Our robotics research group studies how people handle heavy sheet panels: steel plate, cladding, glass in frames. One person can't hold such a panel still at chest height, and a crane can't feel where it has to go. We need a full-body hydraulic exoskeleton with powered legs and arms and a panel clamp at each hand. It must carry its own weight and the load into the floor, while the wearer steers and keeps the balance.

We build five suits a year for our own experiments, in a dry but dusty hall. We'll change sensors and software often, so parts must come off with hand tools. If oil or current fails, the load must neither drop nor sink.

Our workshop does general machining, welding, sheet work, sewing, printing, painting and electronics. Outside firms cast, forge, mould, grind, heat-treat and plate for us.

| Need | Target or limit |
|---|---|
| Payload | 30 kg a hand, 60 kg in all |
| Forward reach from the shoulder joint | at least 600 mm |
| Panel thickness | up to 25 mm |
| Step up on one leg, fully loaded | 100 mm |
| Suit mass without power pack | at most 80 kg |
| Doorway, empty-handed | 1,200 mm wide, 2,000 mm high |
| Wearer, hip to knee | 450 to 470 mm |
| Wearer, knee to ankle | 390 to 410 mm |
| Wearer, girth and mass | up to 900 mm, 90 kg |
| Hall hoist | lifts suit, wearer and load together |
| Oil supply, by floor hoses | 20 MPa, 20 L/min |
| Current supply, by floor lead | 24 V, 6 A |
| Stop functions | ISO 13850, for wearer and attendant |
| Cost aim | €90,000 a suit; €5,000 for all tooling |

**Design reasoning**

**What the load asks of each joint**

I start with 300 N at each hand. I allow 66 kg for the suit: 39 kg for back, pelvis and arms, and 13.5 kg for each leg.

The arm measures 688 mm from shoulder axis to hook, so held straight out it asks 300 N × 0.688 m = 206 N·m, and about 23 N·m more for its own weight. The elbow sees 300 × 0.478 = 143 N·m, plus about 10.

The legs are worst on the 100 mm step. Thigh and shank are 460 and 400 mm, so the knee bends 56° and stands 201 mm ahead of the line from hip to ankle. Everything above that knee weighs 1.17 kN, which makes 235 N·m.

**Where the power comes from**

An electric knee would need 4.5 kN × 0.3 m/s = 1.35 kW at the stroke speed I want. The floor lead gives 144 W. So oil moves the limbs, and current only runs valves, electronics and the small clamp motors.

Rotary oil actuators would sit on the joint axes and compete there with bearings and encoders. I use a cylinder across each joint instead. The crank radius is then the gearing, and the barrel lies along the limb.

Only hip pitch, knee, shoulder pitch, elbow and clamp are powered. The suit has 22 axes; powering all of them would more than double the valves, which works against the cost aim. The other axes follow the wearer.

**One lever triangle, used three times**

Hip, knee and shoulder share a 60 mm crank and nearly the same base length, 305 or 311 mm. The leg bore is 20 mm, for 6.3 kN at 20 MPa; the arm bore is 22 mm, for 7.6 kN. All four joints lift by pushing, so the full piston area works.

After losses in valve and hoses I count on 4.5 kN at the knee, 5.0 at the hip and 6.1 in the arms.

- Knee at 56°: 4.5 kN × 58.5 mm = 263 N·m, against 235.
- Hip: with the elbows bent, the load hangs 273 mm ahead of the hip axis and asks 600 × 0.273 = 164 N·m on one leg. The worst lever, 34 mm, gives 170.
- Elbow: the lever falls to 28 mm at both ends of travel. That gives 173 N·m against about 153.
- Shoulder at 90°: 6.1 kN × 42.5 mm = 259 N·m against 229. At 100° the lever is 35.6 mm, for 217 against 226. Full pressure still holds the load there with 270 N·m, but the last two or three degrees would be slow, so with a load the gait computer ends the travel at 95°.

The shoulder cylinder could sit outboard, beside the arm. Its valve block is 58 mm wide, and two of them would take the suit to the width of the doorway. It stands upright in the back unit instead, and a shaft carries the torque out.

**Standing on one leg**

The pelvis wants to drop toward the lifted leg. Back, arms and load, 99 kg, hang 105 mm inside the roll axis, and the lifted leg 367 mm inside it: 102 + 49 = 151 N·m. A powered roll joint would need two more cylinders. I let a horn under the hip knuckle press a urethane buffer on a 56 mm lever. At 700 N/mm it gives about 150 N·m at 4°. The price is that the pelvis visibly leans.

The foot's middle lies 127 mm inside the leg plane, so the hip fork also takes about 149 N·m sideways. Over bearings 64 mm apart that is 2.3 kN each, and with the cylinder and the weight roughly 6 kN. A single-row 6005 would have almost nothing left, so the hip gets double-row 3005 bearings with 11 kN static rating. Knee and swing keep the 6005.

**Fitting the wearer's legs**

Telescoping tubes would leave no room for two cylinders in the thigh. Each thigh is two pairs of 8 mm plates that slide 15 mm either way. Eight M8 screws lock them; even at 10 kN preload and 0.1 friction they hold 8 kN, against little more than 1 kN of leg load. The ankle post laps on the shank at three heights, 15 mm apart.

**Metal, shells and what five suits allow**

Links, blocks and barrels are milled from 7075-T6 and hard anodised. Castings would need patterns and thicker walls for the same strength. A barrel's thinnest outer wall round bore and gland seat is 3 mm; at the 24 mm seat that makes 20 × 12 / 3 = 80 MPa. Fatigue where drillings break into the bore is still to be calculated. A leg or shoulder barrel takes its bore, galleries and valve face in one piece. That asks for straight drillings from outside faces, closed with plugs.

Shafts, pins and the shoulder crank are 42CrMo4, bought quenched and tempered. Pistons and glands are phosphor bronze, and the rods are hardened shaft steel.

There are 29 shell shapes. Moulds for them would swallow the tooling money many times over, so they are printed in PETG, mostly with 3 mm walls, then filled and painted. Printing asks for splits that fit the machine, and for screw posts that reach from the frame to the skin.

**Holding when the oil stops**

Eight joint brakes would add mass and wiring. A pair of pilot-operated holding valves under each servo valve shuts the oil in instead. At hip, knee and shoulder they sit on the barrel; the elbow's sit at the shoulder, with two hoses in between. The clamp's screw locks itself. Two stop buttons on the rear cover and an enabling switch on each handle open a safety relay, which drops the valve supply and opens the dump valve.

**Oil, wires and the wearer**

Floor hoses are clamped under the pelvis, so that their drag stays off the ports. A manifold on top of the pelvis carries filter, accumulator, relief valve and dump valve. Limb hoses are DN4 with a least bend radius of 25 mm. Pressure and return run through the hip's valve block and on to the knee's, which saves a second pair of hoses. The shoulder's block feeds the arm in the same way. Looms branch at junction boxes, so a sensor on leg or arm can be changed without opening the back.

The back plate touches the frame only through a six-axis force sensor. Each handle has its own sensor too; that is how the wearer steers.

**Building and servicing it**

Cylinders are built and leak-tested first. Pelvis, shoulder drives, electronics and manifold go on the spine, which then hangs from its eye. Each leg grows from the hip down and gets its shells, and then the back is covered. Each arm follows from the yoke out, and the harness goes on last. Hoses and looms inside go in before the shells that hide them; the long elbows at hip and forearm are screwed in after the shells. Flushing, bleeding and a proof test end the job. The shells come off with M4 screws, and the disc covers at the shoulders with M3. The two halves of a shoulder housing part to front and rear, and the hoses stay connected.

**Check against the brief**

- Payload, 30 kg a hand: met at the elbow at both ends, and at the shoulder with the arm level, 259 N·m against 229. At the loaded limit of 95°, 6.1 kN × 39.2 mm = 239 N·m against 228 is to be tested; if it falls short, the limit must come down. Swung 20° back with the forearm level, the shoulder has 131 N·m against 122 plus the arm's weight, so a loaded limit is needed there too. Above about 98° the shoulder would still hold, but fall short at working speed. At full reach the wearer needs both feet down, so with a load the gait computer starts no step until shoulders and elbows bring it within 273 mm ahead of the hip axis, and keeps it there until both feet are down again. The hip's 170 N·m against 164 is to be tested in that pose.
- Reach: met, 688 mm to the hook and 646 mm to a clamped panel.
- Panels: met for thickness; the clamp opens to 28 mm. Its 1,500 N holds 300 N by friction down to a coefficient of 0.1, so oily sheet is to be tested. A double margin of grip is missed. It takes 3,000 N, and a clamp actuator rated for that, with a finer screw, and a C frame to match have to be worked out. On the domes' 6 mm flats that is 106 MPa, so cladding and window frames are to be tested for dents.
- 100 mm step: met by calculation at the hip, 5.0 kN × 57 mm = 285 N·m against 164, and at the knee at half speed, 5.0 kN × 58.5 mm = 293 N·m against about 250 with a suit of 74 kg. Full speed leaves 263, too close to count on until the hose loss is measured. Missed at the ankle, which stops at 20°, so the wearer must start with the hips behind the foot; that balance is to be tested. To bring the hips over the ankle, a travel of 33° has to be worked out, with shorter springs that stay taut: at the longest thigh and shortest shank, 475 and 385 mm, the shank leans sin⁻¹(200/385) = 31.3°. From a full crouch, even both knees fall short at working speed, so the gait computer needs a limit for loaded crouching, yet to be set.
- Mass: to be weighed. The allowance is 66 kg, but my sum of pieces stands nearer 74, still under 80.
- Doorway: met, about 1,080 mm with the arms hanging and 1,670 mm to the hose arches. The wearer's head comes higher; on 26 mm of sole, plate and mat it clears up to 1,974 mm in boots.
- Wearer: met, 445 to 475 mm at the thigh and 385, 400 or 415 mm at the shank, so within 7.5 mm of any leg. The belt goes to 1,000 mm, and the sole mats take 150 kg.
- Hoist: suit, wearer and load come to 216 kg, or 224 at the heavier sum. Lifting people asks for double margin, 448 kg. An M10 eye stops at 230 kg, so the eye is an M16, rated 700. Set 23 mm behind two upright M6 screws, it would pry them with about 5 kN each. Its plate straddles the spine instead, and the eye stands in the spine's own plane; the two M6 screws go crosswise through both cheeks and carry 1.1 kN each in a straight pull. With the load 273 mm ahead of the hips, the common centre of mass lies some 0.18 m ahead of the eye and 0.55 m below it, so the suit hangs tipped forward by tan⁻¹(0.18/0.55) = 18°. An eye bolt mustn't be pulled across its ring, so at assembly a shim under its collar turns the ring fore and aft, where an M16 still carries 500 kg at a slant; the model shows the ring across. The whole path is to be proof-tested, at that tilt too.
- Oil: pressure met. All eight cylinders extending at full speed would draw 24 L/min, so the 0.32 L accumulator covers only short peaks. With hip and knee both at full speed, oil runs at 11 m/s in a DN4 hose; that loss is to be measured.
- Current: met, 4.7 A with all valves and both clamps working. With both clamp motors at their current limit it is 5.8 A, to be measured; above 6 A, that limit must be lowered.
- Stop functions: the attendant's two buttons are to be tested. Missed for the wearer, because an enabling switch doesn't latch as ISO 13850 asks. Each handle needs a latching stop button too. Its front bar has no room for one beside the two switches, so the button's place and its wiring to the relay have to be worked out.
- Holding without oil: to be tested. Missed if an elbow hose bursts, since that forearm would drop. The elbow's holding valves must move onto its barrel; a valve block there and the bulkier forearm round it have to be worked out.
- Dust: rod wipers are there, and sealed bearings at hips and elbows; their life is to be tested. The 6005 bearings at knees and shoulders are listed open, and must become 6005-2RS. Bare servo boards would be a weak spot behind the vented cover, so they get a protective lacquer, with their plugs masked.
- Hand tools: met for encoders, pressure and force sensors, which are screwed on. Missed for sole mats and handle amplifiers, which are glued; they need screwed or clipped mounts.
- Five a year, €90,000 and €5,000: not costed; a priced parts list must come before release. Printed shells, shared cylinder parts and passive axes serve them.

One weakness came by choice: the arm's sideways swing is only damped by rubber washers. A load must hang plumb, or be a panel that both clamps hold. That rule stops no swinging load, so holding the arm sideways is missed: each swing axis needs a friction brake, whose torque and place have to be worked out. The 4° lean alone asks 300 N × 0.653 m × sin 4° = 14 N·m; walking is to be tested.

The model below doesn't have the stronger clamp, the freer ankle, the wearer's stop buttons, the holding valves on the elbow's barrel, the swing brakes, the sealed 6005 bearings or the removable mats and amplifiers. All seven hold up its release.

design.py (build123d, millimetres) builds the pieces and their assembly, and ends with product, the parts list, where each made piece names the folder of its shop programs. Its other words: bodies: what moves as one, the first standing still; joins: how the copies of a body hold; joints: a tree, each at 0 in the pose drawn; stops: copies that meet at the end of a range; loops: pins that close a linkage; springs: their two ends; cables: drawn only; order: each copy with the way it comes from, and how far; show: about six seconds of the product at work; bends: pressed aside as the other moves; yearly: how many are made in a year; spec: the ratings, loads, sizes and flows of such a product; drives: what moves each axis; tools: tool points with their payload; balances: it walks, flies, swims or balances. Part 1 of 6:

FILE: design.py
"""Full-body hydraulic exoskeleton: two legs of seven axes, two arms of three axes with a panel clamp each, and a back unit."""

from collections import defaultdict, namedtuple
from contextlib import contextmanager
from functools import cache
from math import acos, atan2, cos, degrees, hypot, radians, sin, tan

from build123d import *


def sind(angle):
    return sin(radians(angle))


def cosd(angle):
    return cos(radians(angle))


def swung(radius, angle):
    """(y, z) of a point that is swung from straight down toward the rear."""
    return radius * sind(angle), -radius * cosd(angle)


X, Y, Z = Vector(1, 0, 0), Vector(0, 1, 0), Vector(0, 0, 1)
CUT, KEEP = Mode.SUBTRACT, Mode.INTERSECT
SIDES = {"left": 1, "right": -1}  # the wearer's left is +x

# ---------------------------------------------------------------- skeleton and pose
THIGH, SHANK, ANKLE_Z = 460, 400, 90
LEG_X, FOOT_IN = 262, 127
ROLL_X, YAW_X, PELVIS_Y = 105, 190, 185
SHOULDER_Y, SHOULDER_Z = 205, 1350
SWING_X, SWING_DROP = 322, 35
UPPER_ARM, FOREARM = 175, 268
HIP_POSE, KNEE_POSE = 9, 14
ARM_POSE = {"left": (8, 17, 23), "right": (10, 19, 28)}  # pitch, swing, elbow
HIP_Z = ANKLE_Z + THIGH * cosd(HIP_POSE) + SHANK * cosd(KNEE_POSE - HIP_POSE)
RANGES = {"hip roll": (-10, 25), "hip yaw": (-20, 20), "hip pitch": (-15, 90), "knee": (0, 120), "ankle yaw": (-10, 10), "ankle pitch": (-20, 20),
          "ankle roll": (-10, 10), "shoulder pitch": (-20, 100), "shoulder swing": (0, 45), "elbow": (0, 110), "clamp": (-12, 16)}

# ---------------------------------------------------------------- holes and screws
PITCH = {3: 0.5, 4: 0.7, 5: 0.8, 6: 1, 8: 1.25, 10: 1.5, 16: 2}
CLEARANCE = {3: 3.4, 4: 4.5, 5: 5.5, 6: 6.6, 8: 9}
CAP_HEAD = {3: (5.5, 2.5), 4: (7, 3), 5: (8.5, 4), 6: (10, 5), 8: (13, 6)}  # ISO 4762: head, key
BUTTON_HEAD = {4: (7.6, 2.2, 2.5), 6: (10.5, 3.3, 4)}  # ISO 7380: head, height, key
LEAD_IN, PRESS = 0.5, 0.02  # chamfer at each seat; interference of pressed bearings and bushes
DOWEL_D, DOWEL_LENGTH, DOWEL_DEPTH, DIAMOND_SHANK = 6, 16, 8, 6
# Oil ports are ISO 9974-1: a thread in a flat, milled face, on which the profile ring in the shoulder of an ISO 9974-2 stud end seals.
StudEnd = namedtuple("StudEnd", "d pitch length depth flats neck seal_d seal_h")  # depth: of the port's thread; neck and seal: DIN 3869
M8_STUD = StudEnd(d=8, pitch=1, length=8, depth=10, flats=12, neck=6.5, seal_d=9.9, seal_h=1)
M14_STUD = StudEnd(d=14, pitch=1.5, length=12, depth=13.5, flats=19, neck=11.6, seal_d=16.5, seal_h=1.5)
M16_STUD = StudEnd(d=16, pitch=1.5, length=12, depth=13.5, flats=22, neck=13.8, seal_d=18.9, seal_h=1.5)
M22_STUD = StudEnd(d=22, pitch=1.5, length=14, depth=15, flats=27, neck=19.6, seal_d=24.3, seal_h=1.5)
RING_SQUEEZE, GALLERY = 0.2, 7
PORT_STEPS = (M8_STUD.d, M8_STUD.depth), (GALLERY, M8_STUD.depth + 2)
PLUG_D, PLUG_DEPTH, DRILLING = 6, 7.5, 5
WALL, POST_D, POST_FLOOR, SEAM_W, SEAM_DEPTH = 3, 14, 4, 1.6, 0.8  # shells

# Each spot is a point on the tapped face and the way out of that face.
Screws = namedtuple("Screws", "d length grip spots kind", defaults=["Screw"])


def cover_screws(*spots):
    return Screws(4, 10, POST_FLOOR, spots)


# ---------------------------------------------------------------- cylinders, 200 bar
Ram = namedtuple("Ram", "bore rod stroke floor piston pilot flange stud pin eye_seat eye_r tongue gap lugs end_h nut half neck")
LEG_RAM = Ram(bore=20, rod=12, stroke=104, floor=49, piston=18, pilot=12, flange=5, stud=8, pin=10, eye_seat=22, eye_r=15, tongue=6, gap=10, lugs=20, end_h=43, nut=5, half=14, neck=22)
SHOULDER_RAM = LEG_RAM._replace(bore=22)
ARM_RAM = SHOULDER_RAM._replace(stroke=82, floor=32, piston=17, pilot=10, flange=4, lugs=17, half=15, neck=19)
GLAND_D, GLAND_PITCH, GLAND_PILOT_D, SEAT_FROM, SEAT_LEAD = 26, 1, 24, 13, 1.4  # the seat of the gland's O-ring has a lead-in of 20 degrees
HIP_TAIL, HIP_COLLAR = 6.5, 2.4  # the hip's piston is longer at both ends, for a shorter stroke
PISTON_NOSE, PISTON_CONE = 1.6, 0.8  # a piston bottoms with the cone of its nose on the drilled floor of the bore
SEAL_CORD, SEAL_DEPTH, SEAL_GROOVE = 2, 1.65, 2.65  # the gland's static O-ring of 90 Shore A, squeezed 17%
SLIPPER, GUIDE_BAND, WIPER = (2.5, 2.2), (1.55, 4), (3, 3.5)  # depth and width of the grooves; ISO 7425 for piston and rod seals
SLIPPER_SQUEEZE, PISTON_PLAY, LAND, BAND_FROM, ROD_FLATS, SPANNER_HOLE = 0.3, 0.3, 1.5, 2.5, (8, 3), (2.5, 1.8)
GLAND_THREAD, ROD_RELIEF, ROD_END_THREAD, CLEVIS_PLAY, LUG_R = 9, 3, 15, 0.2, 13
BASE_R, BASE_ANGLE, CRANK_R = 305, 6, 60  # lever triangle of hip, knee and shoulder
HIP_BASE, HIP_CRANK = swung(BASE_R, -BASE_ANGLE), swung(CRANK_R, -130)
KNEE_BASE, KNEE_CRANK = (-HIP_BASE[0], -THIGH - HIP_BASE[1]), swung(CRANK_R, 26)
CRANK_SLOT = [(16.5, -60, 46), (10, -82, -30)]  # floor, lower and upper end of its two steps
SHOULDER_CRANK_ANGLE, SHOULDER_BASE, SHOULDER_RAM_X = 69, swung(311, -BASE_ANGLE), 112
ELBOW_BASE, ELBOW_CRANK = swung(249, 12), swung(50, 40)
HEAD_HALF, HEAD_FROM, HEAD_BACK, PAD_Y, RIB_HALF = 29, 92, -6, -26, 7  # valve block on the barrel
FEED_X, FEED_Y, DRILLING_Y, SENSOR_Y, VALVE_Z = 22, -13, -18.5, -21, 119
VALVE_A, VALVE_B = -7, 7  # work ports of the servo valve, along its length; pressure and return lie across it
VALVE_HOLES = [(u, v) for u in (-10, 10) for v in (-21, 21)]
VALVE_BASE, VALVE_TOP, VALVE_PORT = 10, 26, 4.1
ELBOW_RIB_X, ELBOW_DRILLING_X, ELBOW_PORT_Z = 27, 16, 104
FITTING, ELBOW_NOSE, LONG_STEM, MEDIUM_STEM, SHORT_STEM, COUPLER = 34, 28, 56, 35, 13, 120


def gland_seat(ram):
    return ram.floor + ram.piston + ram.stroke + 2 * ram.pilot


def rod_length(ram):
    return ram.stroke + 2 * ram.pilot + ram.flange


def rod_port(ram):
    return gland_seat(ram) - 2 * ram.pilot - 1


# ---------------------------------------------------------------- pivots on ball bearings
Pivot = namedtuple("Pivot", "name bore outside width ring lip spacer cheek_r pitch nut_d nut_h dome_d dome_h ears key")
LARGE = Pivot("6005", bore=25, outside=47, width=12, ring=32, lip=41, spacer=4, cheek_r=34, pitch=1.5, nut_d=38, nut_h=7, dome_d=44, dome_h=13, ears=29, key=14)
DOUBLE = LARGE._replace(name="3005", width=16)  # double row, for the hip's tilting moment on one leg
SMALL = Pivot("3003", bore=17, outside=35, width=14, ring=23, lip=31, spacer=3, cheek_r=26, pitch=1, nut_d=28, nut_h=5, dome_d=28, dome_h=13, ears=21.5, key=8)
HIP_HALF, KNEE_HALF, ELBOW_HALF = 20, 34, 17  # the link inside the fork
HUB_R, SHAFT_PLAY, SHAFT_END, EAR_T = 33, 0.04, 8, 3
SHAFT_HEAD, MAGNET, CARRIER, GLUE_GAP = 3, (6, 3), (12, 10), 0.1  # an aluminium carrier holds the encoder's magnet clear of the steel shaft
CARRIER_RELIEF, HIP_PIN_KEY, HIP_PIN_HEAD = (18, 5), 10, 4


def cheek(pivot, half):
    """Inner and outer face of a fork's cheek."""
    return half + pivot.spacer / 2, half + pivot.spacer + pivot.width


def encoder_screws(pivot, at, way, across):
    return Screws(3, 8, EAR_T, [(Vector(at) + across * k * pivot.ears, way) for k in (-1, 1)])


# ---------------------------------------------------------------- pivots on lined bushes
Bush = namedtuple("Bush", "bore outside length flange flange_t half fork")
HIP_BUSH = Bush(bore=20, outside=23, length=16.5, flange=30, flange_t=1.5, half=23, fork=36)
YAW_BUSH = Bush(bore=25, outside=28, length=16.5, flange=35, flange_t=1.5, half=18, fork=None)
ANKLE_BUSH = Bush(bore=12, outside=14, length=12, flange=20, flange_t=1, half=16, fork=27)
END_PLAY, PIN_PLAY = 0.15, 0.04
HIP_CROTCH, KNUCKLE_END = 27, 24  # the ends of knuckle and cross stop on the floors of their forks
ROLL_DROP, CROSS_END = 28, 14
PITCH_CROTCH, ROLL_CROTCH = 17, 15.5
# On one leg the pelvis leans on a urethane spring, which a horn under the knuckle presses; outward the leg swings free.
ROLL_BUFFER_D, ROLL_BUFFER_H, ROLL_BUFFER_STUD, ROLL_LEVER = 40, 40, 12, 56
HORN_FACE, HORN_END, BUFFER_LUG_T = 22, 78, 14
BUFFER_LUG_X = ROLL_X - HORN_FACE - ROLL_BUFFER_H


def fork_gap(bush):
    return bush.half + bush.flange_t + END_PLAY


def stop_reach(crotch, angle, across):
    """How far a stop face reaches past its axis at this distance across, so that it lies flat on the fork's floor at that angle."""
    return (crotch - across * sind(abs(angle))) / cosd(angle)


def stop_across(crotch, angle, reach):
    """Where across the same face has this reach."""
    return (crotch - reach * cosd(angle)) / sind(abs(angle))


# ---------------------------------------------------------------- back frame
SPINE_FRONT, SPINE_REAR, SPINE_TOP, PELVIS_TOP = 137, 149, 1446, 1020
SPINE_HALF = [(45, 925, 8), (45, 1005, 20), (116, 1012, 20), (166, 1066, 12), (166, 1420, 12), (140, SPINE_TOP, 12)]
RIB_FRONT, RIB_HALF_PLAN = 124, [(86, 920), (86, 1286), (69, 1308, 20), (69, 1404, 6), (40, 1404, 6), (40, 1062, 11)]
RAM_WINDOW = (86, 138, 1095, 1428)
PELVIS_SCREWS = Screws(8, 30, 16, [((x, SPINE_REAR, z), -Y) for x in (-32, 32) for z in (940, 998)])  # sunk, so that the back plate floats on its sensor
PELVIS_DOWELS = [((x, SPINE_REAR, 969), -Y) for x in (-32, 32)]
BLOCK_X = (71, 85, 139, 166, 232)  # shoulder block: inner cheek, outer cheek, end of the boss
BLOCK_HALF, BLOCK_REAR, BLOCK_WEB, BOSS_D = 36, 44, 32, 62
BLOCK_SCREWS = Screws(8, 25, 12, [((x, SPINE_REAR - SHOULDER_Y, z), -Y) for x in (78, 152) for z in (-26, 26)])
BLOCK_DOWELS = [((x, SPINE_REAR - SHOULDER_Y, 0), -Y) for x in (78, 152)]
HEEL_REACH, HEEL_R = 36, 6  # the crank's heel meets the block's web with the arm swung fully back
CRANK_HEEL = swung(HEEL_REACH, 90 - degrees(acos((BLOCK_WEB - HEEL_R) / HEEL_REACH)) + SHOULDER_CRANK_ANGLE + RANGES["shoulder pitch"][0])
CLEVIS_Y, CLEVIS_Z = SHOULDER_Y + SHOULDER_BASE[0], SHOULDER_Z + SHOULDER_BASE[1]
CLEVIS_SCREWS = Screws(6, 25, 12, [((x, SPINE_REAR - CLEVIS_Y, z), -Y) for x in (-15, 15) for z in (-7, 14)])
CLEVIS_SPIGOT_D, CLEVIS_SPIGOT_H, CLEVIS_SPIGOT_Z = 16, 6, 3.5  # takes the cylinder's thrust into the spine
CRANK_HALF, CRANK_HUB_R, KEY, KEY_DEPTH, KEYWAY_TO = 25, 24, (8, 7, 45), 4, LARGE.bore / 2 + 3.3  # DIN 6885 key
FLANGE_X, FLANGE_D, SPIGOT_D, SPIGOT_H = (234, 242), 78, 30, 3
EYE_Y, EYE_PLATE_T, EYE_THREAD, EYE_SHANK = (SPINE_FRONT + SPINE_REAR) / 2, 28, 16, 27
EYE_CHEEK_T, EYE_CHEEK_H, EYE_SCREW_SUNK = 10, 15, 6
EYE_SCREWS = Screws(6, 25, SPINE_REAR - SPINE_FRONT + EYE_CHEEK_T - EYE_SCREW_SUNK, [((x, SPINE_REAR, SPINE_TOP - 7), -Y) for x in (-24, 24)])
BACK_PLATE_Y, BACK_PLATE_T, BACK_SENSOR_Z = 108, 8, 1200
BACK_SENSOR_SCREWS = Screws(6, 20, 12, [((x, SPINE_FRONT, BACK_SENSOR_Z + z), Y) for x, z in ((-28, 0), (28, 0), (0, 28), (0, -28))])
BACK_PLATE_SCREWS = Screws(6, 16, BACK_PLATE_T, [((x, BACK_PLATE_Y + BACK_PLATE_T, BACK_SENSOR_Z + z), -Y) for x in (-20, 20) for z in (-20, 20)])

# ---------------------------------------------------------------- oil supply and electronics
MANIFOLD_HALF, MANIFOLD_Y, MANIFOLD_H = 82, (202, 280), 50
P_Y, T_Y, GALLERY_Z = 244, 268, 30
FILTER_X, ACCUMULATOR_X, RETURN_X, ARM_PORT_X, CARTRIDGE_X = -24, 26, 8, 66, 50
CARTRIDGE_LAND, FILTER_LAND = (9, 48, 60), (12, 24, 35)  # the reamed land between a cavity's two ports: diameter, and the depths at which it starts and ends
NOSE_CORD, NOSE_SEAL_UP = 1.5, 3
MANIFOLD_SCREWS = Screws(6, 30, 20, [((x, 210, 0), Z) for x in (-16, 16)])
# A bracket under the pelvis clamps both hose ends, and takes the drag of the floor hoses off their studs.
PELVIS_UNDER, HOSE_BRACKET_T, HOSE_CAP, HOSE_CAP_HALF, CLAMP_GAP = -25, 12, 15.5, 36, 0.5
SUPPLY_PORTS = {"Supply coupler": (M14_STUD, FILTER_X, P_Y), "Return coupler": (M16_STUD, RETURN_X, T_Y)}
HOSE_BRACKET_PLACE = Pos((FILTER_X + RETURN_X) / 2, (P_Y + T_Y) / 2, HIP_Z + PELVIS_UNDER) * Rot(0, 0, degrees(atan2(T_Y - P_Y, RETURN_X - FILTER_X)))
HOSE_BRACKET_SCREWS = Screws(6, 20, HOSE_BRACKET_T, [((0, y, HIP_Z + PELVIS_UNDER), -Z) for y in (172, 210)])
HOSE_CAP_SCREW = Screws(6, 30, HOSE_CAP + CLAMP_GAP, [((0, -CLAMP_GAP, -HOSE_BRACKET_T / 2), Y)])
BOARD_SIZE, BOARD_T, BOARD_Z, BOARD_GAP, BOARDS = (104, 84), 1.6, 1388, 20, 4
BOARD_PLUGS = {"limb": (0, 1), "bus A": (-22, -1), "bus B": (22, -1)}  # x, and the edge: 1 is the lower
BOARD_HOLES = [(x, z) for x in (-47, 47) for z in (-37, 37)]
UNITS = {"Gait computer": (0, 1290, 112, 64, 38), "Safety relay": (-36, 1112, 45, 70, 42), "Backup supply": (30, 1112, 62, 70, 42)}  # x, z, width, height, depth
UNIT_EAR = 6
PILLARS, PILLAR_D, PILLAR_LENGTH = [(156, 1090), (156, 1142), (156, 1285), (150, 1408)], 12, 100
PILLAR_SCREWS = Screws(6, 20, 12, [((k * x, SPINE_REAR, z), -Y) for x, z in PILLARS for k in (-1, 1)])
LEAD_CLIP_SCREW = Screws(4, 10, 2, [((45, 206, 990), X)])

# ---------------------------------------------------------------- hip arm
YAW_AT = (YAW_X - LEG_X, PELVIS_Y)
HIP_ARM_PLAN = [(-20, -70), (20, -70), (20, 160, 70), (-28, 208, 40), (-95, 208, 23), (-95, 162, 23), (-42, 162, 12), (-20, 135, 25)]
HOSE_PAD_Y, HOSE_PAD_TOP, HIP_ARM_TOP, HIP_ARM_UNDER, HIP_ARM_STEP = (96, 128), 54, 26, -28, 50
HIP_PORT_X, HIP_INLET_Y, HIP_GALLERY_Z = 13, 116, 42
HIP_GALLERY_LENGTH = HIP_INLET_Y - HOSE_PAD_Y[0] + 2
LOOM_CLIP_SCREW = Screws(4, 10, 2, [((HIP_HALF, 66, 14), X)])
HIP_SHELL_SCREWS = cover_screws(((HIP_HALF, 50, 10), X), ((-30, 190, HIP_BUSH.fork), Z))

# ---------------------------------------------------------------- thigh: two pairs of plates that slide 15 each way for the wearer's length
PLATE_T, PLATE_HALF, ANCHOR_HALF, ADJUST = 8, 22, 28, 15
ANCHOR_BOLTS, ANCHOR_DOWEL, ANCHOR_END = (25, 53), 39, 63
SLOT_WASHER = (8.4, 16, 1.6)  # ISO 7089, 300 HV, under the heads that bear on the slots of the length lock
STOP_BAR_UP, STOP_BAR_D, BUFFER_D = 51, 12, 16
THIGH_FACE = ANCHOR_HALF + 2 * PLATE_T
THIGH_COVER_HOLES = [(14, -165), (14, -262), (14, -388)]  # each also mirrored in y

# ---------------------------------------------------------------- shank, ankle and foot
SHANK_END, LAP_Y, LAP_T, LAP_BOLTS = -292, 20, 12, (132, 162)
SHANK_COVER_HOLES = [(-4, -112), (-4, -204)]
CROWN_TOP, YAW_HEAD, YAW_WASHER = 44, (28, 3), (17, 30, 3)
CROWN_REAR = LAP_Y * cosd(RANGES["ankle yaw"][1]) - HIP_HALF * sind(RANGES["ankle yaw"][1])
SPRING_X, SPRING_WALL, SPRING_Y, SPRING_TOP, SPRING_FOOT = 31, (-40, -30), -47, 48, -28
SPRING_D, SPRING_WIRE, SPRING_COILS, SPRING_FREE, SPRING_POST_D = 12, 1.2, 28, 52, 5
SOLE_T, FOOT_T, INSOLE_T, BINDING_T = 12, 8, 6, 3
FOOT_TOP = SOLE_T + FOOT_T - ANKLE_Z
FOOT_PLAN = [(-190, -183, 58), (-64, -183, 58), (-64, -108, 12), (50, -62, 16), (50, 36, 16), (-76, 44, 12), (-78, 127, 46), (-176, 127, 46), (-190, -20, 200)]
BRACKET_T = 8
BRACKET_SCREWS = Screws(6, 16, BRACKET_T, [((x, y, FOOT_TOP), Z) for x in (-29, 29) for y in (-16, 18)])
BINDING_SCREWS = Screws(4, 10, BINDING_T, [((x - FOOT_IN, y, FOOT_TOP), Z) for x, y in ((0, -128), (-12, -62), (12, -62))], "Button screw")
INSOLE_HALF, HEEL_FROM = [(42, -139, 14), (50, -95, 40), (52, -34, 40), (45, 123, 42)], -36
ANKLE_COVER_SCREWS = cover_screws(*[((x, SPRING_WALL[0], -48), -Y) for x in (-SPRING_X, SPRING_X)])

# ---------------------------------------------------------------- shoulder and arm
YOKE_BASE, YOKE_TOP = 254, 50
YOKE_SCREWS = Screws(8, 20, YOKE_BASE - FLANGE_X[1], [((FLANGE_X[1], y, z), X) for y in (-28, 28) for z in (-14, 14)])
YOKE_DOWELS = [((FLANGE_X[1], 0, 28), X)]
ARM_BLOCK_X, ARM_BLOCK_HALF, ARM_BLOCK_STEP, ARM_BLOCK_TOP = (262, 298, 366), 29, 72, 94
ARM_INLET_X, ARM_VALVE_X, ARM_GALLERY_Z, ARM_OUTLET_Z = 280, 332, 58, (82, 60)
ARM_BLOCK_SCREWS = Screws(6, 30, 20, [((x, 0, YOKE_TOP), Z) for x in (280, 314)])
HOUSING_SCREWS = cover_screws(*[((x, k * ARM_BLOCK_HALF, 68), Y * k) for k in (-1, 1) for x in (306, 350)])
SWING_CROTCH = 34
DISC_R, DISC_FACE, DISC_SKIRT = 52, 57, -62
DISC_SCREWS = Screws(3, 20, 14, [((LARGE.ears * sind(a), -cheek(LARGE, HIP_HALF)[1], LARGE.ears * cosd(a)), -Y) for a in (0, 120, 240)])
UPPER_ARM_SCREWS = cover_screws(*[((ELBOW_HALF, 0, z), X) for z in (-88, -116)])
ELBOW_HUB_R, FOREARM_WEB, FOREARM_CROTCH, FOREARM_Y = 21, 13, -46, (-23, 17)
FOREARM_SCREWS = cover_screws(*[((FOREARM_WEB, 2, z), X) for z in (-140, -222)])
WRIST_X, WRIST_HALF, WRIST_H = (-32, 45), 24, 72
WRIST_SCREWS = Screws(6, 25, 14, [((x, y, 0), -Z) for x in (-15, 15) for y in (-15, 15)])
LID_SIZE, LID_T = (56, 40), 1.5
LID_SCREWS = Screws(3, 8, LID_T, [((x, -WRIST_HALF, z - WRIST_H / 2), -Y) for x in (-24, 24) for z in (-16, 16)])
C_FRAME = [(45, -6), (45, -78, 20), (36, -210, 8), (-26, -210), (-26, -226, 3), (57, -226, 14), (80, -98, 60), (80, -6, 4)]
C_HALF, HOOK_Z, GLAND_Z = 14, -210, -38
C_SCREWS = Screws(8, 30, 17, [((WRIST_X[1], 0, z), X) for z in (-17, -60)])
ACTUATOR_D, ACTUATOR_LENGTH, ACTUATOR_NOSE = 28, 62, 22
ACTUATOR_SCREWS = Screws(4, 10, 4, [((0, y, -WRIST_H), -Z) for y in (-19, 19)])
DOME_D, DOME_H, SEAT_H, DOME_HOLE, DOME_HOLE_Z = 46, 28, 14, (3.5, 4), 4.5
MOVING_DOME_Z = HOOK_Z + SEAT_H + 2 * DOME_H + RANGES["clamp"][1]
HANDLE_SENSOR_T, HANDLE_Z, HANDLE_T, HANDLE_Y, GRIP_X, GRIP_D = 14, -40, 10, (-16, 94), -70, 24
HANDLE_SCREWS = Screws(4, 16, HANDLE_T, [((0, 2, z), -X) for z in (-7, 7)])
HANDLE_SENSOR_SCREWS = Screws(4, 12, 6, [((HANDLE_SENSOR_T, y, 0), -X) for y in (-11.5, 11.5)])
GRIP_SCREWS = Screws(6, 20, HANDLE_T, [((GRIP_X, HANDLE_Y[0] + HANDLE_T, 0), -Y), ((GRIP_X, HANDLE_Y[1] - HANDLE_T, 0), Y)])
SWITCHES, HANDLE_RAKE, AMPLIFIER_AT = {"Enabling switch": -46, "Clamp switch": -26}, 20, (59, -26)

# Junction boxes: screw, way out of the face, way along the box
BOXES = {"thigh": ((THIGH_FACE, *THIGH_COVER_HOLES[1]), X, Z), "block": ((150, BLOCK_REAR, 0), Y, -X), "yoke": ((320, HIP_HALF, 36), Y, -X), "wrist": ((36, WRIST_HALF, -66), Y, -X)}
BOX_HALF, BOX_T, SOCKET_PITCH, SOCKET_LENGTH = 6, 9, 10, 3
SOCKETS, THIGH_SOCKETS = 4, 5  # along each side

# ---------------------------------------------------------------- shells
PANEL_X, PANEL_T = -60, 6  # the red inner panels close the leg shells here
# Rows of a limb shell: z, outer x, front y, rear y, front facet (x, y), rear facet (x, y)
THIGH_UPPER_ROWS = [(-352, 66, -82, 70, 54, 58, 12, 12), (-245, 71, -93, 70, 36, 48, 12, 12), (-155, 68, -83, 70, 23, 33, 12, 12), (-76, 57, -66, 70, 14, 20, 12, 12)]
THIGH_LOWER_ROWS = [(-448, 57, -64, 66, 17, 26, 14, 18), (-385, 65, -72, 78, 24, 34, 16, 20), (-315, 72, -68, 93, 26, 36, 20, 24),
                    (-245, 73, -64, 99, 26, 36, 24, 34), (-172, 68, -62, 85, 24, 32, 24, 32), (-100, 59, -60, 62, 20, 26, 18, 20)]
THIGH_SEAM = [(31, -60), (27, -197, 30), (8, -288), (-26, -312, 20), (-110, -356)]
THIGH_RIB = [(-66, -84), (-81, -155), (-88, -200), (-91, -245), (-90, -290), (-76, -245), (-68, -155), (-60, -84)]  # behind the strip beside the notch
THIGH_WINDOW = [(30, -196, 3), (8, -205, 3), (-4, -246, 3), (-2, -280, 3), (-22, -312, 3), (24, -284, 6), (38, -232, 6)]
THIGH_HEM = [(-110, -446), (-48, -446, 10), (-22, -420, 20), (4, -416, 20), (35, -398), (110, -353)]
THIGH_FRONT_SEAM_X, THIGH_FRONT_HOLE, FOREARM_FRONT_HOLE = 8, (7, 17, -294), (5, 31, -232)  # holes: diameter, x, z
SHANK_UPPER_ROWS = [(-244, 72, -54, 44, 12, 14, 14, 14), (-170, 73, -63, 48, 12, 14, 14, 14), (-95, 70, -63, 48, 12, 14, 14, 14), (-13, 64, -47, 44, 11, 12, 14, 14)]
SHANK_LOWER_ROWS = [(-306, 44, -43, 46, 12, 12, 12, 12), (-275, 54, -48, 47, 12, 14, 12, 12), (-238, 58, -50, 47, 12, 14, 12, 12)]
SHANK_SIDE = [(-80, -330), (60, -330), (60, -190), (31, -118, 40), (27, -84, 20), (-6, -42, 10), (-28, -36, 10), (-38, -14), (-80, -14)]
KNEE_EAR_RIM = [(-38, 42, 36), (-40, -90, 60), (-22, -178, 10), (10, -178, 10), (26, -80, 60), (38, 42, 36)]
KNEE_EAR = [(66, KNEE_EAR_RIM), (69, KNEE_EAR_RIM), (87, [(-30, 33, 28), (-31, -60, 60), (-16, -140, 8), (6, -140, 8), (20, -56, 60), (30, 33, 28)])]
# Rows of a red panel: z, front y, y where its wing starts, wing tip (x, y)
# The thigh panel ends 20 above the hem, to fit the printer
THIGH_PANEL_ROWS = [(-426, -65, 41, -61, 69), (-372, -72, 44, -63, 78), (-340, -83, 40, -66, 84), (-240, -92, 28, -88, 98), (-160, -83, 26, -74, 76), (-76, -65, 22, -61, 40)]
SHANK_PANEL_ROWS = [(-322, -42, 18, -74, 58), (-240, -54, 14, -92, 72), (-160, -62, 10, -98, 76), (-100, -62, 4, -94, 64), (-62, -56, 0, -82, 40), (-14, -46, -37, -60, -29)]
HIP_SHELL_PLAN = [(-60, -62, 10), (58, -62, 22), (64, 60, 200), (52, 170, 70), (-12, 228, 50), (-84, 228, 6), (-84, 140, 8), (-60, 104, 20)]
HIP_SHELL_ROWS = [(-56, 5), (-10, 0), (38, 2), (52, 8), (58, 18)]  # z, drawn in by
HIP_SEAM_Y = 72
ANKLE_COVER_ROWS = [(FOOT_TOP + 1, 66, -70), (-40, 66, -72), (-10, 62, -64), (34, 52, -56)]  # z, outer x, front y
FOREARM_ROWS = [(-266, 48, -20, 74, 24, 20, 18, 22), (-215, 46, -21, 76, 24, 20, 16, 20), (-140, 32, -21, 56, 14, 14, 10, 12), (-62, 22, -20, 34, 8, 8, 8, 8)]
UPPER_ARM_ROWS = [(-130, 29, -28, 28, 10, 10, 10, 10), (-64, 41, -42, 42, 12, 12, 12, 12)]
HOUSING_ROWS = [(-60, 371, 46), (15, 373, 53), (70, 380, 52), (100, 379, 38)]  # z, outer x, half depth
HOUSING_HUMP = [(76, 364, 48), (112, 361, 40), (138, 346, 24)]
HOUSING_X, HOUSING_SLOT = 237, (268, 293, 76)
DRUM_R, DRUM_X, DRUM_SKIRT, DRUM_APRON = 66, (173, 187, 235), -78, (226, -100)
DRUM_SCREWS = cover_screws(*[((x, BOSS_D / 2 - 1, 0), Y) for x in (186, 208)])
SEAM_Y, FRONT_Y, WAIST_Z, REAR_BANDS = 168, 108, 1205, (990, 1125, SHOULDER_Z, 1530)
COLLAR_OUTLINE = [(-30, 1170, 4), (186, 1170, 4), (188, 1400, 200), (166, 1496, 60), (128, 1544, 6), (48, 1492, 6), (45, 1444, 4), (-30, 1444, 4)]
COLLAR_FACE = [(-30, 1170, 4), (166, 1170, 4), (170, 1400, 200), (156, 1494, 50), (127, 1528, 6), (49, 1490, 6), (47, 1441, 4), (-30, 1441, 4)]
COLLAR_OPENING = [(-40, 1150), (125, 1150), (123, 1230, 100), (108, 1392, 40), (74, 1428, 20), (-40, 1428)]
COLLAR_SCREWS = cover_screws(((152, SPINE_FRONT, 1236), -Y), ((152, SPINE_FRONT, 1422), -Y))
LABEL_SIZE, LABEL_AT = (100, 52), (101, 1466)
WING_ROWS = [(1034, 152, 76), (1064, 175, 58), (1100, 177, 66), (1150, 176, 108), (WAIST_Z - 1, 176, 116)]  # z, outer x, front y
WING_X = 123
WING_SCREWS = cover_screws(((150, SPINE_FRONT, 1116), -Y), ((150, SPINE_FRONT, 1178), -Y))
# Rows of the rear cover: y, half width, bottom, top, floor of the valley between the peaks
REAR_ROWS = [(SEAM_Y, 172, 996, 1522, 1462), (240, 172, 996, 1508, 1456), (280, 166, 1000, 1492, 1446), (306, 146, 1040, 1436, 1404), (322, 112, 1130, 1340, 1322)]
LAMP_X, LAMP_Y, LAMP_Z, LAMP_SIZE, LAMP_HOLES, LAMP_LEAD = 174, 188, 1176, (112, 50, 24), (-4, 38), 24
STOP_BUTTONS = [((172, 205, 1108), X), ((0, 322, 1270), Y)]  # the attendant's, at the rear
LOUVRES = [(1412, 184), (1440, 184), (1468, 184)]  # z, front y

# ---------------------------------------------------------------- harness
# Belt and shoulder straps are screwed straight to the back plate, and the thigh straps to the thigh plates; the foam only cushions.
BACK_PLATE_HALF = [(100, 930, 20), (110, 1040, 60), (110, 1190, 6), (119, 1206, 6), (105, 1390, 38), (72, 1424, 18), (38, 1424, 1), (38, 1390, 4), (29, 1390, 4), (29, 1424, 1)]
BACK_PLATE_HOLE = (8, 0, 1401)  # diameter, x, z
BACK_PAD_HALF = [(108, 1016, 6), (110, 1190, 60), (94, 1300, 60), (86, 1408, 12), (38, 1412, 4), (38, 1398, 4), (72, 1398, 2), (72, 1318, 4), (20, 1318, 4), (20, 1384, 6)]
PAD_T, PADDING_T, WEBBING_T, WEBBING_W, FOLD_R = 20, 10, 2, 48, 2
WASHER = (6.6, 22, 2)
BUCKLE_SIZE, BUCKLE_GRIP = (44, 58, 8), 20
SHOULDER_STRAP_X, SHOULDER_STRAP_Z, SHOULDER_TAB, ADJUSTER_Z, KEEPER_Z, KEEPER_SIZE = 46, (1030, 1379), 58, 1300, 1236, (70, 42)
# The shoulder strap turns over at the top and hangs down; its free end, which goes to a buckle at the belt's side, is tucked up behind its pad
SHOULDER_HANG = SHOULDER_STRAP_Z[1] - SHOULDER_STRAP_Z[0]
SHOULDER_STRAP_RUNS = [(SHOULDER_TAB, 180, (PAD_T + PADDING_T) / 2), (SHOULDER_HANG, 180, PADDING_T / 2), (SHOULDER_HANG - 70, 0, 0)]
# The belt is drawn buckled at its widest, for a girth of 1000: its back, one side and the front
BELT_BACK, BELT_SIDE, BELT_RADII, BELT_BUCKLE_X = 154, 142, (14, 80), -18
BELT_BACK_Z, BELT_SIDE_Z, BELT_FRONT_Z = (905, 1014), (888, 1004), (1002, 1050)
BELT_OUTER = BELT_BACK + BELT_RADII[0] + WEBBING_T
BELT_FRONT, BELT_DEPTH = BELT_OUTER - BELT_RADII[1] - WEBBING_T, BELT_SIDE + sum(BELT_RADII) + 2 * WEBBING_T
RING_TAB_X, RING_TAB_Z, BUCKLE_TAB_AT, BUCKLE_TAB_Z = 132, 868, 110, 1072
BELT_BACK_HALF = [(60, BELT_BACK_Z[0], 30), (RING_TAB_X - 20, 896, 4), (RING_TAB_X - 20, RING_TAB_Z, 1), (RING_TAB_X + 20, RING_TAB_Z, 1), (RING_TAB_X + 20, BELT_SIDE_Z[0]),
                  *[(BELT_BACK, z) for z in BELT_SIDE_Z], (110, BELT_BACK_Z[1], 20)]
BELT_SIDE_PLAN = [(0, BELT_SIDE_Z[0]), *[(BELT_SIDE, z) for z in BELT_FRONT_Z], (BUCKLE_TAB_AT + WEBBING_W / 2, BELT_FRONT_Z[1]), (BUCKLE_TAB_AT + WEBBING_W / 2, BUCKLE_TAB_Z),
                  (BUCKLE_TAB_AT - WEBBING_W / 2, BUCKLE_TAB_Z), (BUCKLE_TAB_AT - WEBBING_W / 2, 1030, 6), (0, BELT_SIDE_Z[1])]
BELT_PAD_HALF = [(60, 905, 30), (150, 888, 12), (150, 1004, 12), (110, 1014, 20)]
LEG_STRAPS = [("Short leg strap", -66, 0, 0), ("Short leg strap", -42, 1, -1), ("Long leg strap", 58, 0, 4)]  # x, layer, lean
LEG_STRAP_TOP, LEG_STRAP_LENGTHS = 946, (268, 432)
ADJUSTER_BAR, RING_BAR = 6, -14
STRAP_RINGS, BELT_RINGS = [(-46, 1112, 0), (34, 1082, 180)], [(-68, 1018, 35), (50, 1032, 145)]  # x, z, turn
# The thigh strap turns on its screw and hangs open, folded in three, with its buckle on the short end
THIGH_STRAP_FOLD, THIGH_STRAP_LEAN, THIGH_STRAP_TAB, THIGH_STRAP_EYE, THIGH_STRAP_LAYERS = {"left": 14, "right": 25}, 12, 84, 46, (166, 156, 156)
STRAP_AT, STRAP_POST_D, STRAP_POST_FLATS, STRAP_POST_H = (13, -298), 8, 17, 26


def webbing_screws(*spots):
    return Screws(6, 12, WEBBING_T + WASHER[2], spots, "Button screw")


BELT_SCREWS = webbing_screws(*[((x, BACK_PLATE_Y, z), -Y) for x in (-84, 0, 84) for z in (958, 990)])
SHOULDER_STRAP_HOLES = (1337, 1363)
SHOULDER_STRAP_SCREWS = webbing_screws(*[((k * SHOULDER_STRAP_X, BACK_PLATE_Y, z), -Y) for k in (-1, 1) for z in SHOULDER_STRAP_HOLES])
THIGH_STRAP_SCREW = webbing_screws(((THIGH_STRAP_TAB - THIGH_STRAP_EYE, 0, 0), Z))


# ================================================================ sketches and features
PLANES = {"x": (Plane.YZ, X), "y": (Plane.XZ, Y), "z": (Plane.XY, Z)}


def closed(arcs):
    """A face inside a row of corners (start, middle, end) that straight lines join."""
    edges = []
    for (start, middle, end), following in zip(arcs, arcs[1:] + arcs[:1]):
        if (end - start).length > 1e-6:
            edges.append(Edge.make_three_point_arc(start, middle, end))
        if (following[0] - end).length > 1e-6:
            edges.append(Edge.make_line(end, following[0]))
    return Face(Wire(edges))


def outline(corners):
    """A polygon through (u, v) or, with a rounded corner, (u, v, radius)."""
    points, arcs = [Vector(*c[:2]) for c in corners], []
    for k, corner in enumerate(corners):
        here, radius = points[k], corner[2] if len(corner) > 2 else 0
        back, on = (points[k - 1] - here).normalized(), (points[(k + 1) % len(points)] - here).normalized()
        half = acos(max(-1, back.dot(on))) / 2
        middle = here + (back + on).normalized() * (radius / sin(half) - radius) if radius else here
        arcs.append((here + back * (radius / tan(half)), middle, here + on * (radius / tan(half))))
    return closed(arcs)


def wrapped(*circles):
    """The outline of a band laid anticlockwise round circles (u, v, radius)."""
    normals = [degrees(atan2(b[1] - a[1], b[0] - a[0]) - acos((a[2] - b[2]) / hypot(b[0] - a[0], b[1] - a[1]))) for a, b in zip(circles, circles[1:] + circles[:1])]
    turns = [(normals[k - 1], (normals[k] - normals[k - 1]) % 360) for k in range(len(circles))]
    return closed([tuple(Vector(u + r * cosd(a + t * turn), v + r * sind(a + t * turn)) for t in (0, 0.5, 1)) for (u, v, r), (a, turn) in zip(circles, turns)])


def box_corners(u0, u1, v0, v1, radius=0):
    return [(u0, v0, radius), (u1, v0, radius), (u1, v1, radius), (u0, v1, radius)]


def rect(u0, u1, v0, v1, radius=0):
    return outline(box_corners(u0, u1, v0, v1, radius))


def centred(width, height, radius=0, u=0, v=0):
    return rect(u - width / 2, u + width / 2, v - height / 2, v + height / 2, radius)


def disc(d, u=0, v=0):
    return Pos(u, v) * Face(Wire.make_circle(d / 2))


def hexagon(flats):
    return outline([(flats / 2 / cosd(30) * cosd(a), flats / 2 / cosd(30) * sind(a)) for a in range(0, 360, 60)])


def band(runs, thickness):
    """The section of a strap that starts along u and lies on v = 0. Runs are (straight length, turn, inside radius); a positive turn is toward v."""
    place, under, over = Location(), [3 * [Vector()]], [3 * [Y * thickness]]
    for length, turn, radius in runs:
        centre = Pos(0, thickness + radius if turn > 0 else -radius)
        stages = [place * Pos(length, 0) * centre * Rot(0, 0, t * turn) * centre.inverse() for t in (0, 0.5, 1)]
        under.append([spot(stage) for stage in stages])
        over.append([spot(stage, Y * thickness) for stage in stages])
        place = stages[-1]
    return closed(under + [corner[::-1] for corner in reversed(over)])


def both_sides(half):
    """The corners of a symmetric outline, from those of its +u side."""
    return half + [(-c[0], *c[1:]) for c in reversed(half)]


def slab(axis, start, end, sketch, mode=Mode.ADD):
    """Extrudes a sketch along x (sketch in y, z), y (in x, z) or z (in x, y)."""
    plane, way = PLANES[axis]
    extrude(Pos(way * min(start, end)) * (plane * sketch), amount=abs(end - start), dir=way, mode=mode)


def turned(profile, mode=Mode.ADD):
    """Revolves (diameter, z) corners about z."""
    revolve(Plane.XZ * outline([(c[0] / 2, *c[1:]) for c in profile]), Axis.Z, mode=mode)


def facing(at, way, across=None):
    return Plane(origin=at, z_dir=way, x_dir=across).location


def holes(spots, *steps, point=False, lead=0):
    """Stepped holes, (diameter, depth) by (diameter, depth), each into the face that looks toward its way."""
    profile, top = [(0, 0)], 0
    for d, depth in steps:
        profile += [(d / 2, -top), (d / 2, -depth)]
        top = depth
    if lead:
        profile[1:2] = [(steps[0][0] / 2 + lead, 0), (steps[0][0] / 2, -lead)]
    profile.append((0, -top - point * steps[-1][0] / 2 / tan(radians(59))))
    add([Solid.revolve(facing(at, way) * (Plane.XZ * outline(profile)), 360, Axis(at, way)) for at, way in spots], mode=CUT, clean=False)


def hole(at, way, *steps, **ends):
    holes([(at, way)], *steps, **ends)


def through(at, way, d, half, lead=LEAD_IN):
    """A bore through a piece that reaches half to each side of at, with a lead-in at both ends."""
    r = d / 2
    profile = [(0, half), (r + lead, half), (r, half - lead), (r, lead - half), (r + lead, -half), (0, -half)]
    revolve(facing(at, way) * (Plane.XZ * outline(profile)), Axis(at, way), mode=CUT)


def thread_steps(d, depth, pitch=None, drilled=None):
    """Thread and tapping drill; a long oil way goes on with a thinner drill."""
    pitch = pitch or PITCH[d]
    core, drilled = round(d - pitch + 0.01, 1), drilled or depth + 2 * pitch
    return [(d, depth), (core, round(9.6 * core)), (core - 0.5, drilled)] if drilled > 9.9 * core else [(d, depth), (core, drilled)]


def tapped(at, way, *sizes, **more):
    hole(at, way, *thread_steps(*sizes, **more), point=True)


def tap_for(screws, right_through=None):
    if right_through:
        holes(screws.spots, (screws.d, right_through))
    else:
        holes(screws.spots, *thread_steps(screws.d, screws.length - screws.grip + 2 * PITCH[screws.d]), point=True)


def clear_for(screws, sunk=0):
    counterbore = [(CAP_HEAD[screws.d][0] + 1, sunk)] if sunk else []
    holes([(Vector(at) + way * (screws.grip + sunk), way) for at, way in screws.spots], *counterbore, (CLEARANCE[screws.d], screws.grip + sunk))


def dowel_holes(spots, sign=1, depth=DOWEL_DEPTH):
    """Each has a floor, so that no pin can walk out."""
    holes([(at, way * sign) for at, way in spots], (DOWEL_D, depth + 0.4), (DOWEL_D - 0.2, depth + 1.2), point=True)


def port(at, way, drilled, size=M8_STUD):
    tapped(at, way, size.d, size.depth, size.pitch, drilled)


def hex_socket(end, way, key, drilled=None):
    """In the end of a turned piece, for the key that holds it; its pilot hole leaves room for the broach's chips."""
    hole((0, 0, end), Z * way, (round(1.035 * key, 1), drilled or key + 3), point=True)
    slab("z", end, end - way * key, hexagon(key), CUT)


def plugged(at, way, drilled):
    tapped(at, way, PLUG_D, PLUG_DEPTH, drilled=drilled)


def bearing_seat(pivot, at, way, depth=None):
    hole(at, way, (pivot.outside - PRESS, pivot.width), (pivot.lip, depth or pivot.width + pivot.spacer / 2), lead=LEAD_IN)


def moved_spots(spots, place):
    return [(spot(place, at), heading(place, way)) for at, way in spots]


def moved(screws, place):
    return screws._replace(spots=moved_spots(screws.spots, place))


def handed(screws, sign):
    """The same screws on the other side of the y-z plane, for a sign of -1."""
    return screws._replace(spots=[((sign * Vector(at).X, Vector(at).Y, Vector(at).Z), Vector(sign * way.X, way.Y, way.Z)) for at, way in screws.spots])


def spot(place, at=(0, 0, 0)):
    return Vector(Vector(at).to_pnt().Transformed(place.wrapped.Transformation()))


def heading(place, way):
    return spot(place, way) - place.position


def drawn_in(corners, by):
    """An anticlockwise outline with each edge moved inward by its own amount."""
    points, result = [Vector(*c[:2]) for c in corners], []
    ways = [(b - a).normalized() for a, b in zip(points, points[1:] + points[:1])]
    for k, corner in enumerate(corners):
        turn = ways[k - 1].cross(ways[k]).Z
        here = points[k] + (ways[k] * by[k - 1] - ways[k - 1] * by[k]) / turn
        result.append((here.X, here.Y, max(corner[2] - min(by[k - 1], by[k]) * (1 if turn > 0 else -1), 1)))
    return result


def room(rows, shut):
    """The rows of the room inside a shell. shut: whether its first and its last end have a wall."""
    inner = []
    for k, (level, corners) in enumerate(rows):
        walls = []
        for i, (a, b) in enumerate(zip(corners, corners[1:] + corners[:1])):
            normal = Vector(b[1] - a[1], a[0] - b[0]).normalized()
            slopes = [(Vector(*rows[n][1][i][:2]) - Vector(*a[:2])).dot(normal) / (rows[n][0] - level) for n in (k - 1, k + 1) if 0 <= n < len(rows)]
            walls.append(WALL * hypot(1, max(map(abs, slopes))))
        inner.append((level, drawn_in(corners, walls)))
    for end, beside, has_wall in ((0, 1, shut[0]), (-1, -2, shut[1])):
        (level, corners), (other, others) = inner[end], inner[beside]
        t = (WALL if has_wall else -1) / abs(other - level)
        inner[end] = (level + t * (other - level), [tuple(p + t * (q - p) for p, q in zip(a, b)) for a, b in zip(corners, others)])
    return inner


def skin(axis, rows, ruled=False):
    """A solid lofted through rows of (level, corners)."""
    plane, way = PLANES[axis]
    return Solid.make_loft([(Pos(way * level) * (plane * outline(corners))).outer_wire() for level, corners in rows], ruled)


def limb_rows(rows, inner, radius=12):
    return [(z, [(inner, y0, 4), (x - fx, y0, radius), (x, y0 + fy, radius), (x, y1 - ry, radius), (x - rx, y1, radius), (inner, y1, 4)]) for z, x, y0, y1, fx, fy, rx, ry in rows]


def posts(screws, outer, d=POST_D):
    """Screw posts from the frame out into a shell's wall, counterbored from outside."""
    for at, way in screws.spots:
        place = facing(at, way)
        reach = lambda u, v: min(r for p, _ in outer.find_intersection_points(Axis(spot(place, (u, v, 0)), way)) if (r := (p - Vector(at)).dot(way)) > 0)
        rim = [Vector(u, v, reach(u, v) - WALL / 2) for u, v in (swung(d / 2, a) for a in (0, 120, 240))]
        top = Plane(rim[0], z_dir=(rim[1] - rim[0]).cross(rim[2] - rim[0]))
        length = max(p.Z for p in rim) + d
        add(place * Solid.make_cylinder(d / 2, length).split(top, Keep.BOTTOM))
        clear_for(screws._replace(spots=[(at, way)]), sunk=length)


def seam(outer, way, axis, at, sketch):
    """A shallow groove across this axis, in the side of a shell that looks toward way."""
    plane, across = PLANES[axis]
    blade = Solid.extrude(Pos(across * (at - SEAM_W / 2)) * (plane * sketch), across * SEAM_W)
    add(blade - Pos(-way * SEAM_DEPTH) * outer, mode=CUT)


def mirrored(piece, plane=Plane.YZ):
    with BuildPart() as part:
        add(piece.mirror(plane))
    return part.part


# ================================================================ cylinders
def honed_profile(ram):
    """(diameter, z) down the gland's seat: its lead-in, and the seat itself."""
    start = gland_seat(ram) - SEAT_FROM
    return [(GLAND_D - GLAND_PITCH, start), (GLAND_PILOT_D, start - SEAT_LEAD), (GLAND_PILOT_D, rod_port(ram) - 3)]


def bore_barrel(ram):
    """Gland thread, honed bore and the seat of the spherical bearing. The rod port opens in the gland's wider seat, so that no seal is pushed over it."""
    top, seat = gland_seat(ram), honed_profile(ram)
    mouth = seat[-1][1]
    hole((0, 0, top), Z, (GLAND_D, GLAND_THREAD + 2), (GLAND_D - GLAND_PITCH, SEAT_FROM))
    turned([(0, seat[0][1]), *seat, (0, mouth)], CUT)
    hole((0, 0, mouth), Z, (ram.bore, mouth - ram.floor), (ram.bore - 0.5, mouth - ram.floor + 0.6), point=True, lead=(GLAND_PILOT_D - ram.bore) / 2)
    through((0, 0, 0), X, ram.eye_seat - PRESS, ram.tongue)


def valve_screws(place):
    return moved(Screws(4, 16, VALVE_BASE, [((u, v, 0), Z) for u, v in VALVE_HOLES]), place)


VALVE_ON_BARREL = facing((0, PAD_Y, VALVE_Z), -Y, X)
VALVE_ON_ARM = facing((ARM_VALVE_X, 0, ARM_BLOCK_TOP), Z, Y)


def valved_barrel(ram):
    top, neck = gland_seat(ram), ram.neck
    with BuildPart() as part:
        slab("x", -ram.tongue, ram.tongue, outline([(-ram.eye_r, -ram.eye_r, ram.eye_r), (ram.eye_r, -ram.eye_r, ram.eye_r), (ram.eye_r, neck), (-ram.eye_r, neck)]))
        slab("x", -ram.half, ram.half, rect(-ram.eye_r, ram.eye_r, neck, top))
        slab("y", PAD_Y, HEAD_BACK, outline(both_sides([(RIB_HALF, neck), (RIB_HALF, HEAD_FROM, 5.5), (HEAD_HALF, HEAD_FROM), (HEAD_HALF, top)])))
        slab("x", -ram.half - 2, ram.half + 2, rect(HEAD_BACK, ram.eye_r, HEAD_FROM, top))
        bore_barrel(ram)
        for x in (-FEED_X, FEED_X):  # pressure and return run right through, so that either end takes the hoses
            port((x, FEED_Y, top), Z, 54)
            port((x, FEED_Y, HEAD_FROM), -Z, 54)
            hole((x, PAD_Y, VALVE_Z), -Y, (DRILLING, FEED_Y - PAD_Y), point=True)
        for end, way, chamber, valve, side in ((top, Z, rod_port(ram), VALVE_Z + VALVE_B, 1), (neck, -Z, ram.floor - 1, VALVE_Z + VALVE_A, -1)):
            plugged((0, DRILLING_Y, end), way, abs(end - valve) + 2.5)
            plugged((0, PAD_Y, chamber), -Y, -PAD_Y - 6)
            hole((0, PAD_Y, valve), -Y, (VALVE_PORT, DRILLING_Y - PAD_Y), point=True)
            hole((side * HEAD_HALF, SENSOR_Y, valve), X * side, (5, 7), (4.2, 9), (3, HEAD_HALF), point=True)
        tap_for(valve_screws(VALVE_ON_BARREL))
    return part.part


def make_barrel():
    return valved_barrel(LEG_RAM)


def make_shoulder_barrel():
    return valved_barrel(SHOULDER_RAM)


def make_elbow_barrel():
    ram, top, neck = ARM_RAM, gland_seat(ARM_RAM), ARM_RAM.neck
    with BuildPart() as part:
        slab("x", -ram.tongue, ram.tongue, wrapped((0, 0, ram.eye_r), (ram.half, neck, 0), (-ram.half, neck, 0)))
        slab("x", -ram.half, ram.half, rect(-ram.half, ram.half, neck, top))
        slab("x", 0, ELBOW_RIB_X, rect(-RIB_HALF, RIB_HALF, neck, rod_port(ram) + 8))
        bore_barrel(ram)
        hole((ELBOW_RIB_X, 0, rod_port(ram)), X, *PORT_STEPS, (DRILLING, ELBOW_RIB_X - 4), point=True)
        port((ELBOW_RIB_X, 0, ELBOW_PORT_Z), X, 12)
        plugged((ELBOW_DRILLING_X, 0, neck), -Z, ELBOW_PORT_Z - neck)
        hole((ELBOW_RIB_X, 0, ram.floor - 1), X, (PLUG_D, PLUG_DEPTH), (DRILLING, PLUG_DEPTH + 2), (DRILLING - 1, ELBOW_RIB_X - 4), point=True)
    return part.part


def stud(d, start, length, pitch=None):
    """Corners of a threaded end that leaves a shoulder at start: relief, thread and chamfer. A negative length points down."""
    pitch, way = pitch or PITCH[d], 1 if length > 0 else -1
    root, relief = round(d - 1.4 * pitch, 1), 2.5 if pitch > 1 else 2
    return [(root, start), (root, start + way * relief), (d, start + way * relief), (d, start + length - way * LEAD_IN), (d - 2 * LEAD_IN, start + length)]


def piston_rod(ram):
    length, end = rod_length(ram), ROD_RELIEF + ram.nut + ROD_END_THREAD
    with BuildPart() as part:
        turned([(0, -ram.piston), *stud(ram.stud, 0, -ram.piston)[::-1], (ram.rod, 0), (ram.rod, length - LEAD_IN), (ram.rod - 2 * LEAD_IN, length),
                *stud(ram.pin, length, end), (0, length + end)])
        for side in (-1, 1):  # spanner flats, which hold the rod while its piston is tightened
            slab("z", length + end - ROD_FLATS[1], length + end, rect(side * ROD_FLATS[0] / 2, side * ram.pin, -ram.pin, ram.pin), CUT)
    return part.part


def groove(d, root, middle, width):
    """Corners of a seal's groove, with z rising."""
    return [(d, middle - width / 2), (root, middle - width / 2), (root, middle + width / 2), (d, middle + width / 2)]

def piston_grooves(ram):
    """Middle and size of the grooves for the guide band and the piston seal."""
    start = BAND_FROM - ram.piston
    return [(start + GUIDE_BAND[1] / 2, GUIDE_BAND), (start + GUIDE_BAND[1] + LAND + SLIPPER[1] / 2, SLIPPER)]


def piston(ram, tail=0, collar=0):
    """It rides on its guide band, and no metal touches the bore."""
    d, foot = ram.bore - PISTON_PLAY, -ram.piston - tail
    tip = foot - PISTON_NOSE
    seat = [(ram.stud, tip), (ram.bore - 4, tip), (d - 1, tip + PISTON_CONE)]
    crown = [(d - 4, collar), (ram.rod + 0.5, collar), (ram.rod + 0.5, 0)] if collar else []
    grooves = [corner for z, (depth, width) in piston_grooves(ram) for corner in groove(d, ram.bore - 2 * depth, z, width)]
    with BuildPart() as part:
        turned([*seat, (d - 1, foot), (d, foot + LEAD_IN), *grooves, (d, -2), (d - 4, 0), *crown, (ram.stud, 0)])
        holes([((side * (ram.stud / 2 + SPANNER_HOLE[0]), 0, tip), -Z) for side in (-1, 1)], SPANNER_HOLE, point=True)  # for a pin spanner
    return part.part


def static_seal(ram):
    return 3.5 - 2 * ram.pilot


def gland_grooves(ram):
    """Middle and size of the grooves for two rod seals in tandem, and for the wiper under the gland's face."""
    return [(-11, SLIPPER), (-5, SLIPPER), (ram.flange - 1 - WIPER[1] / 2, WIPER)]
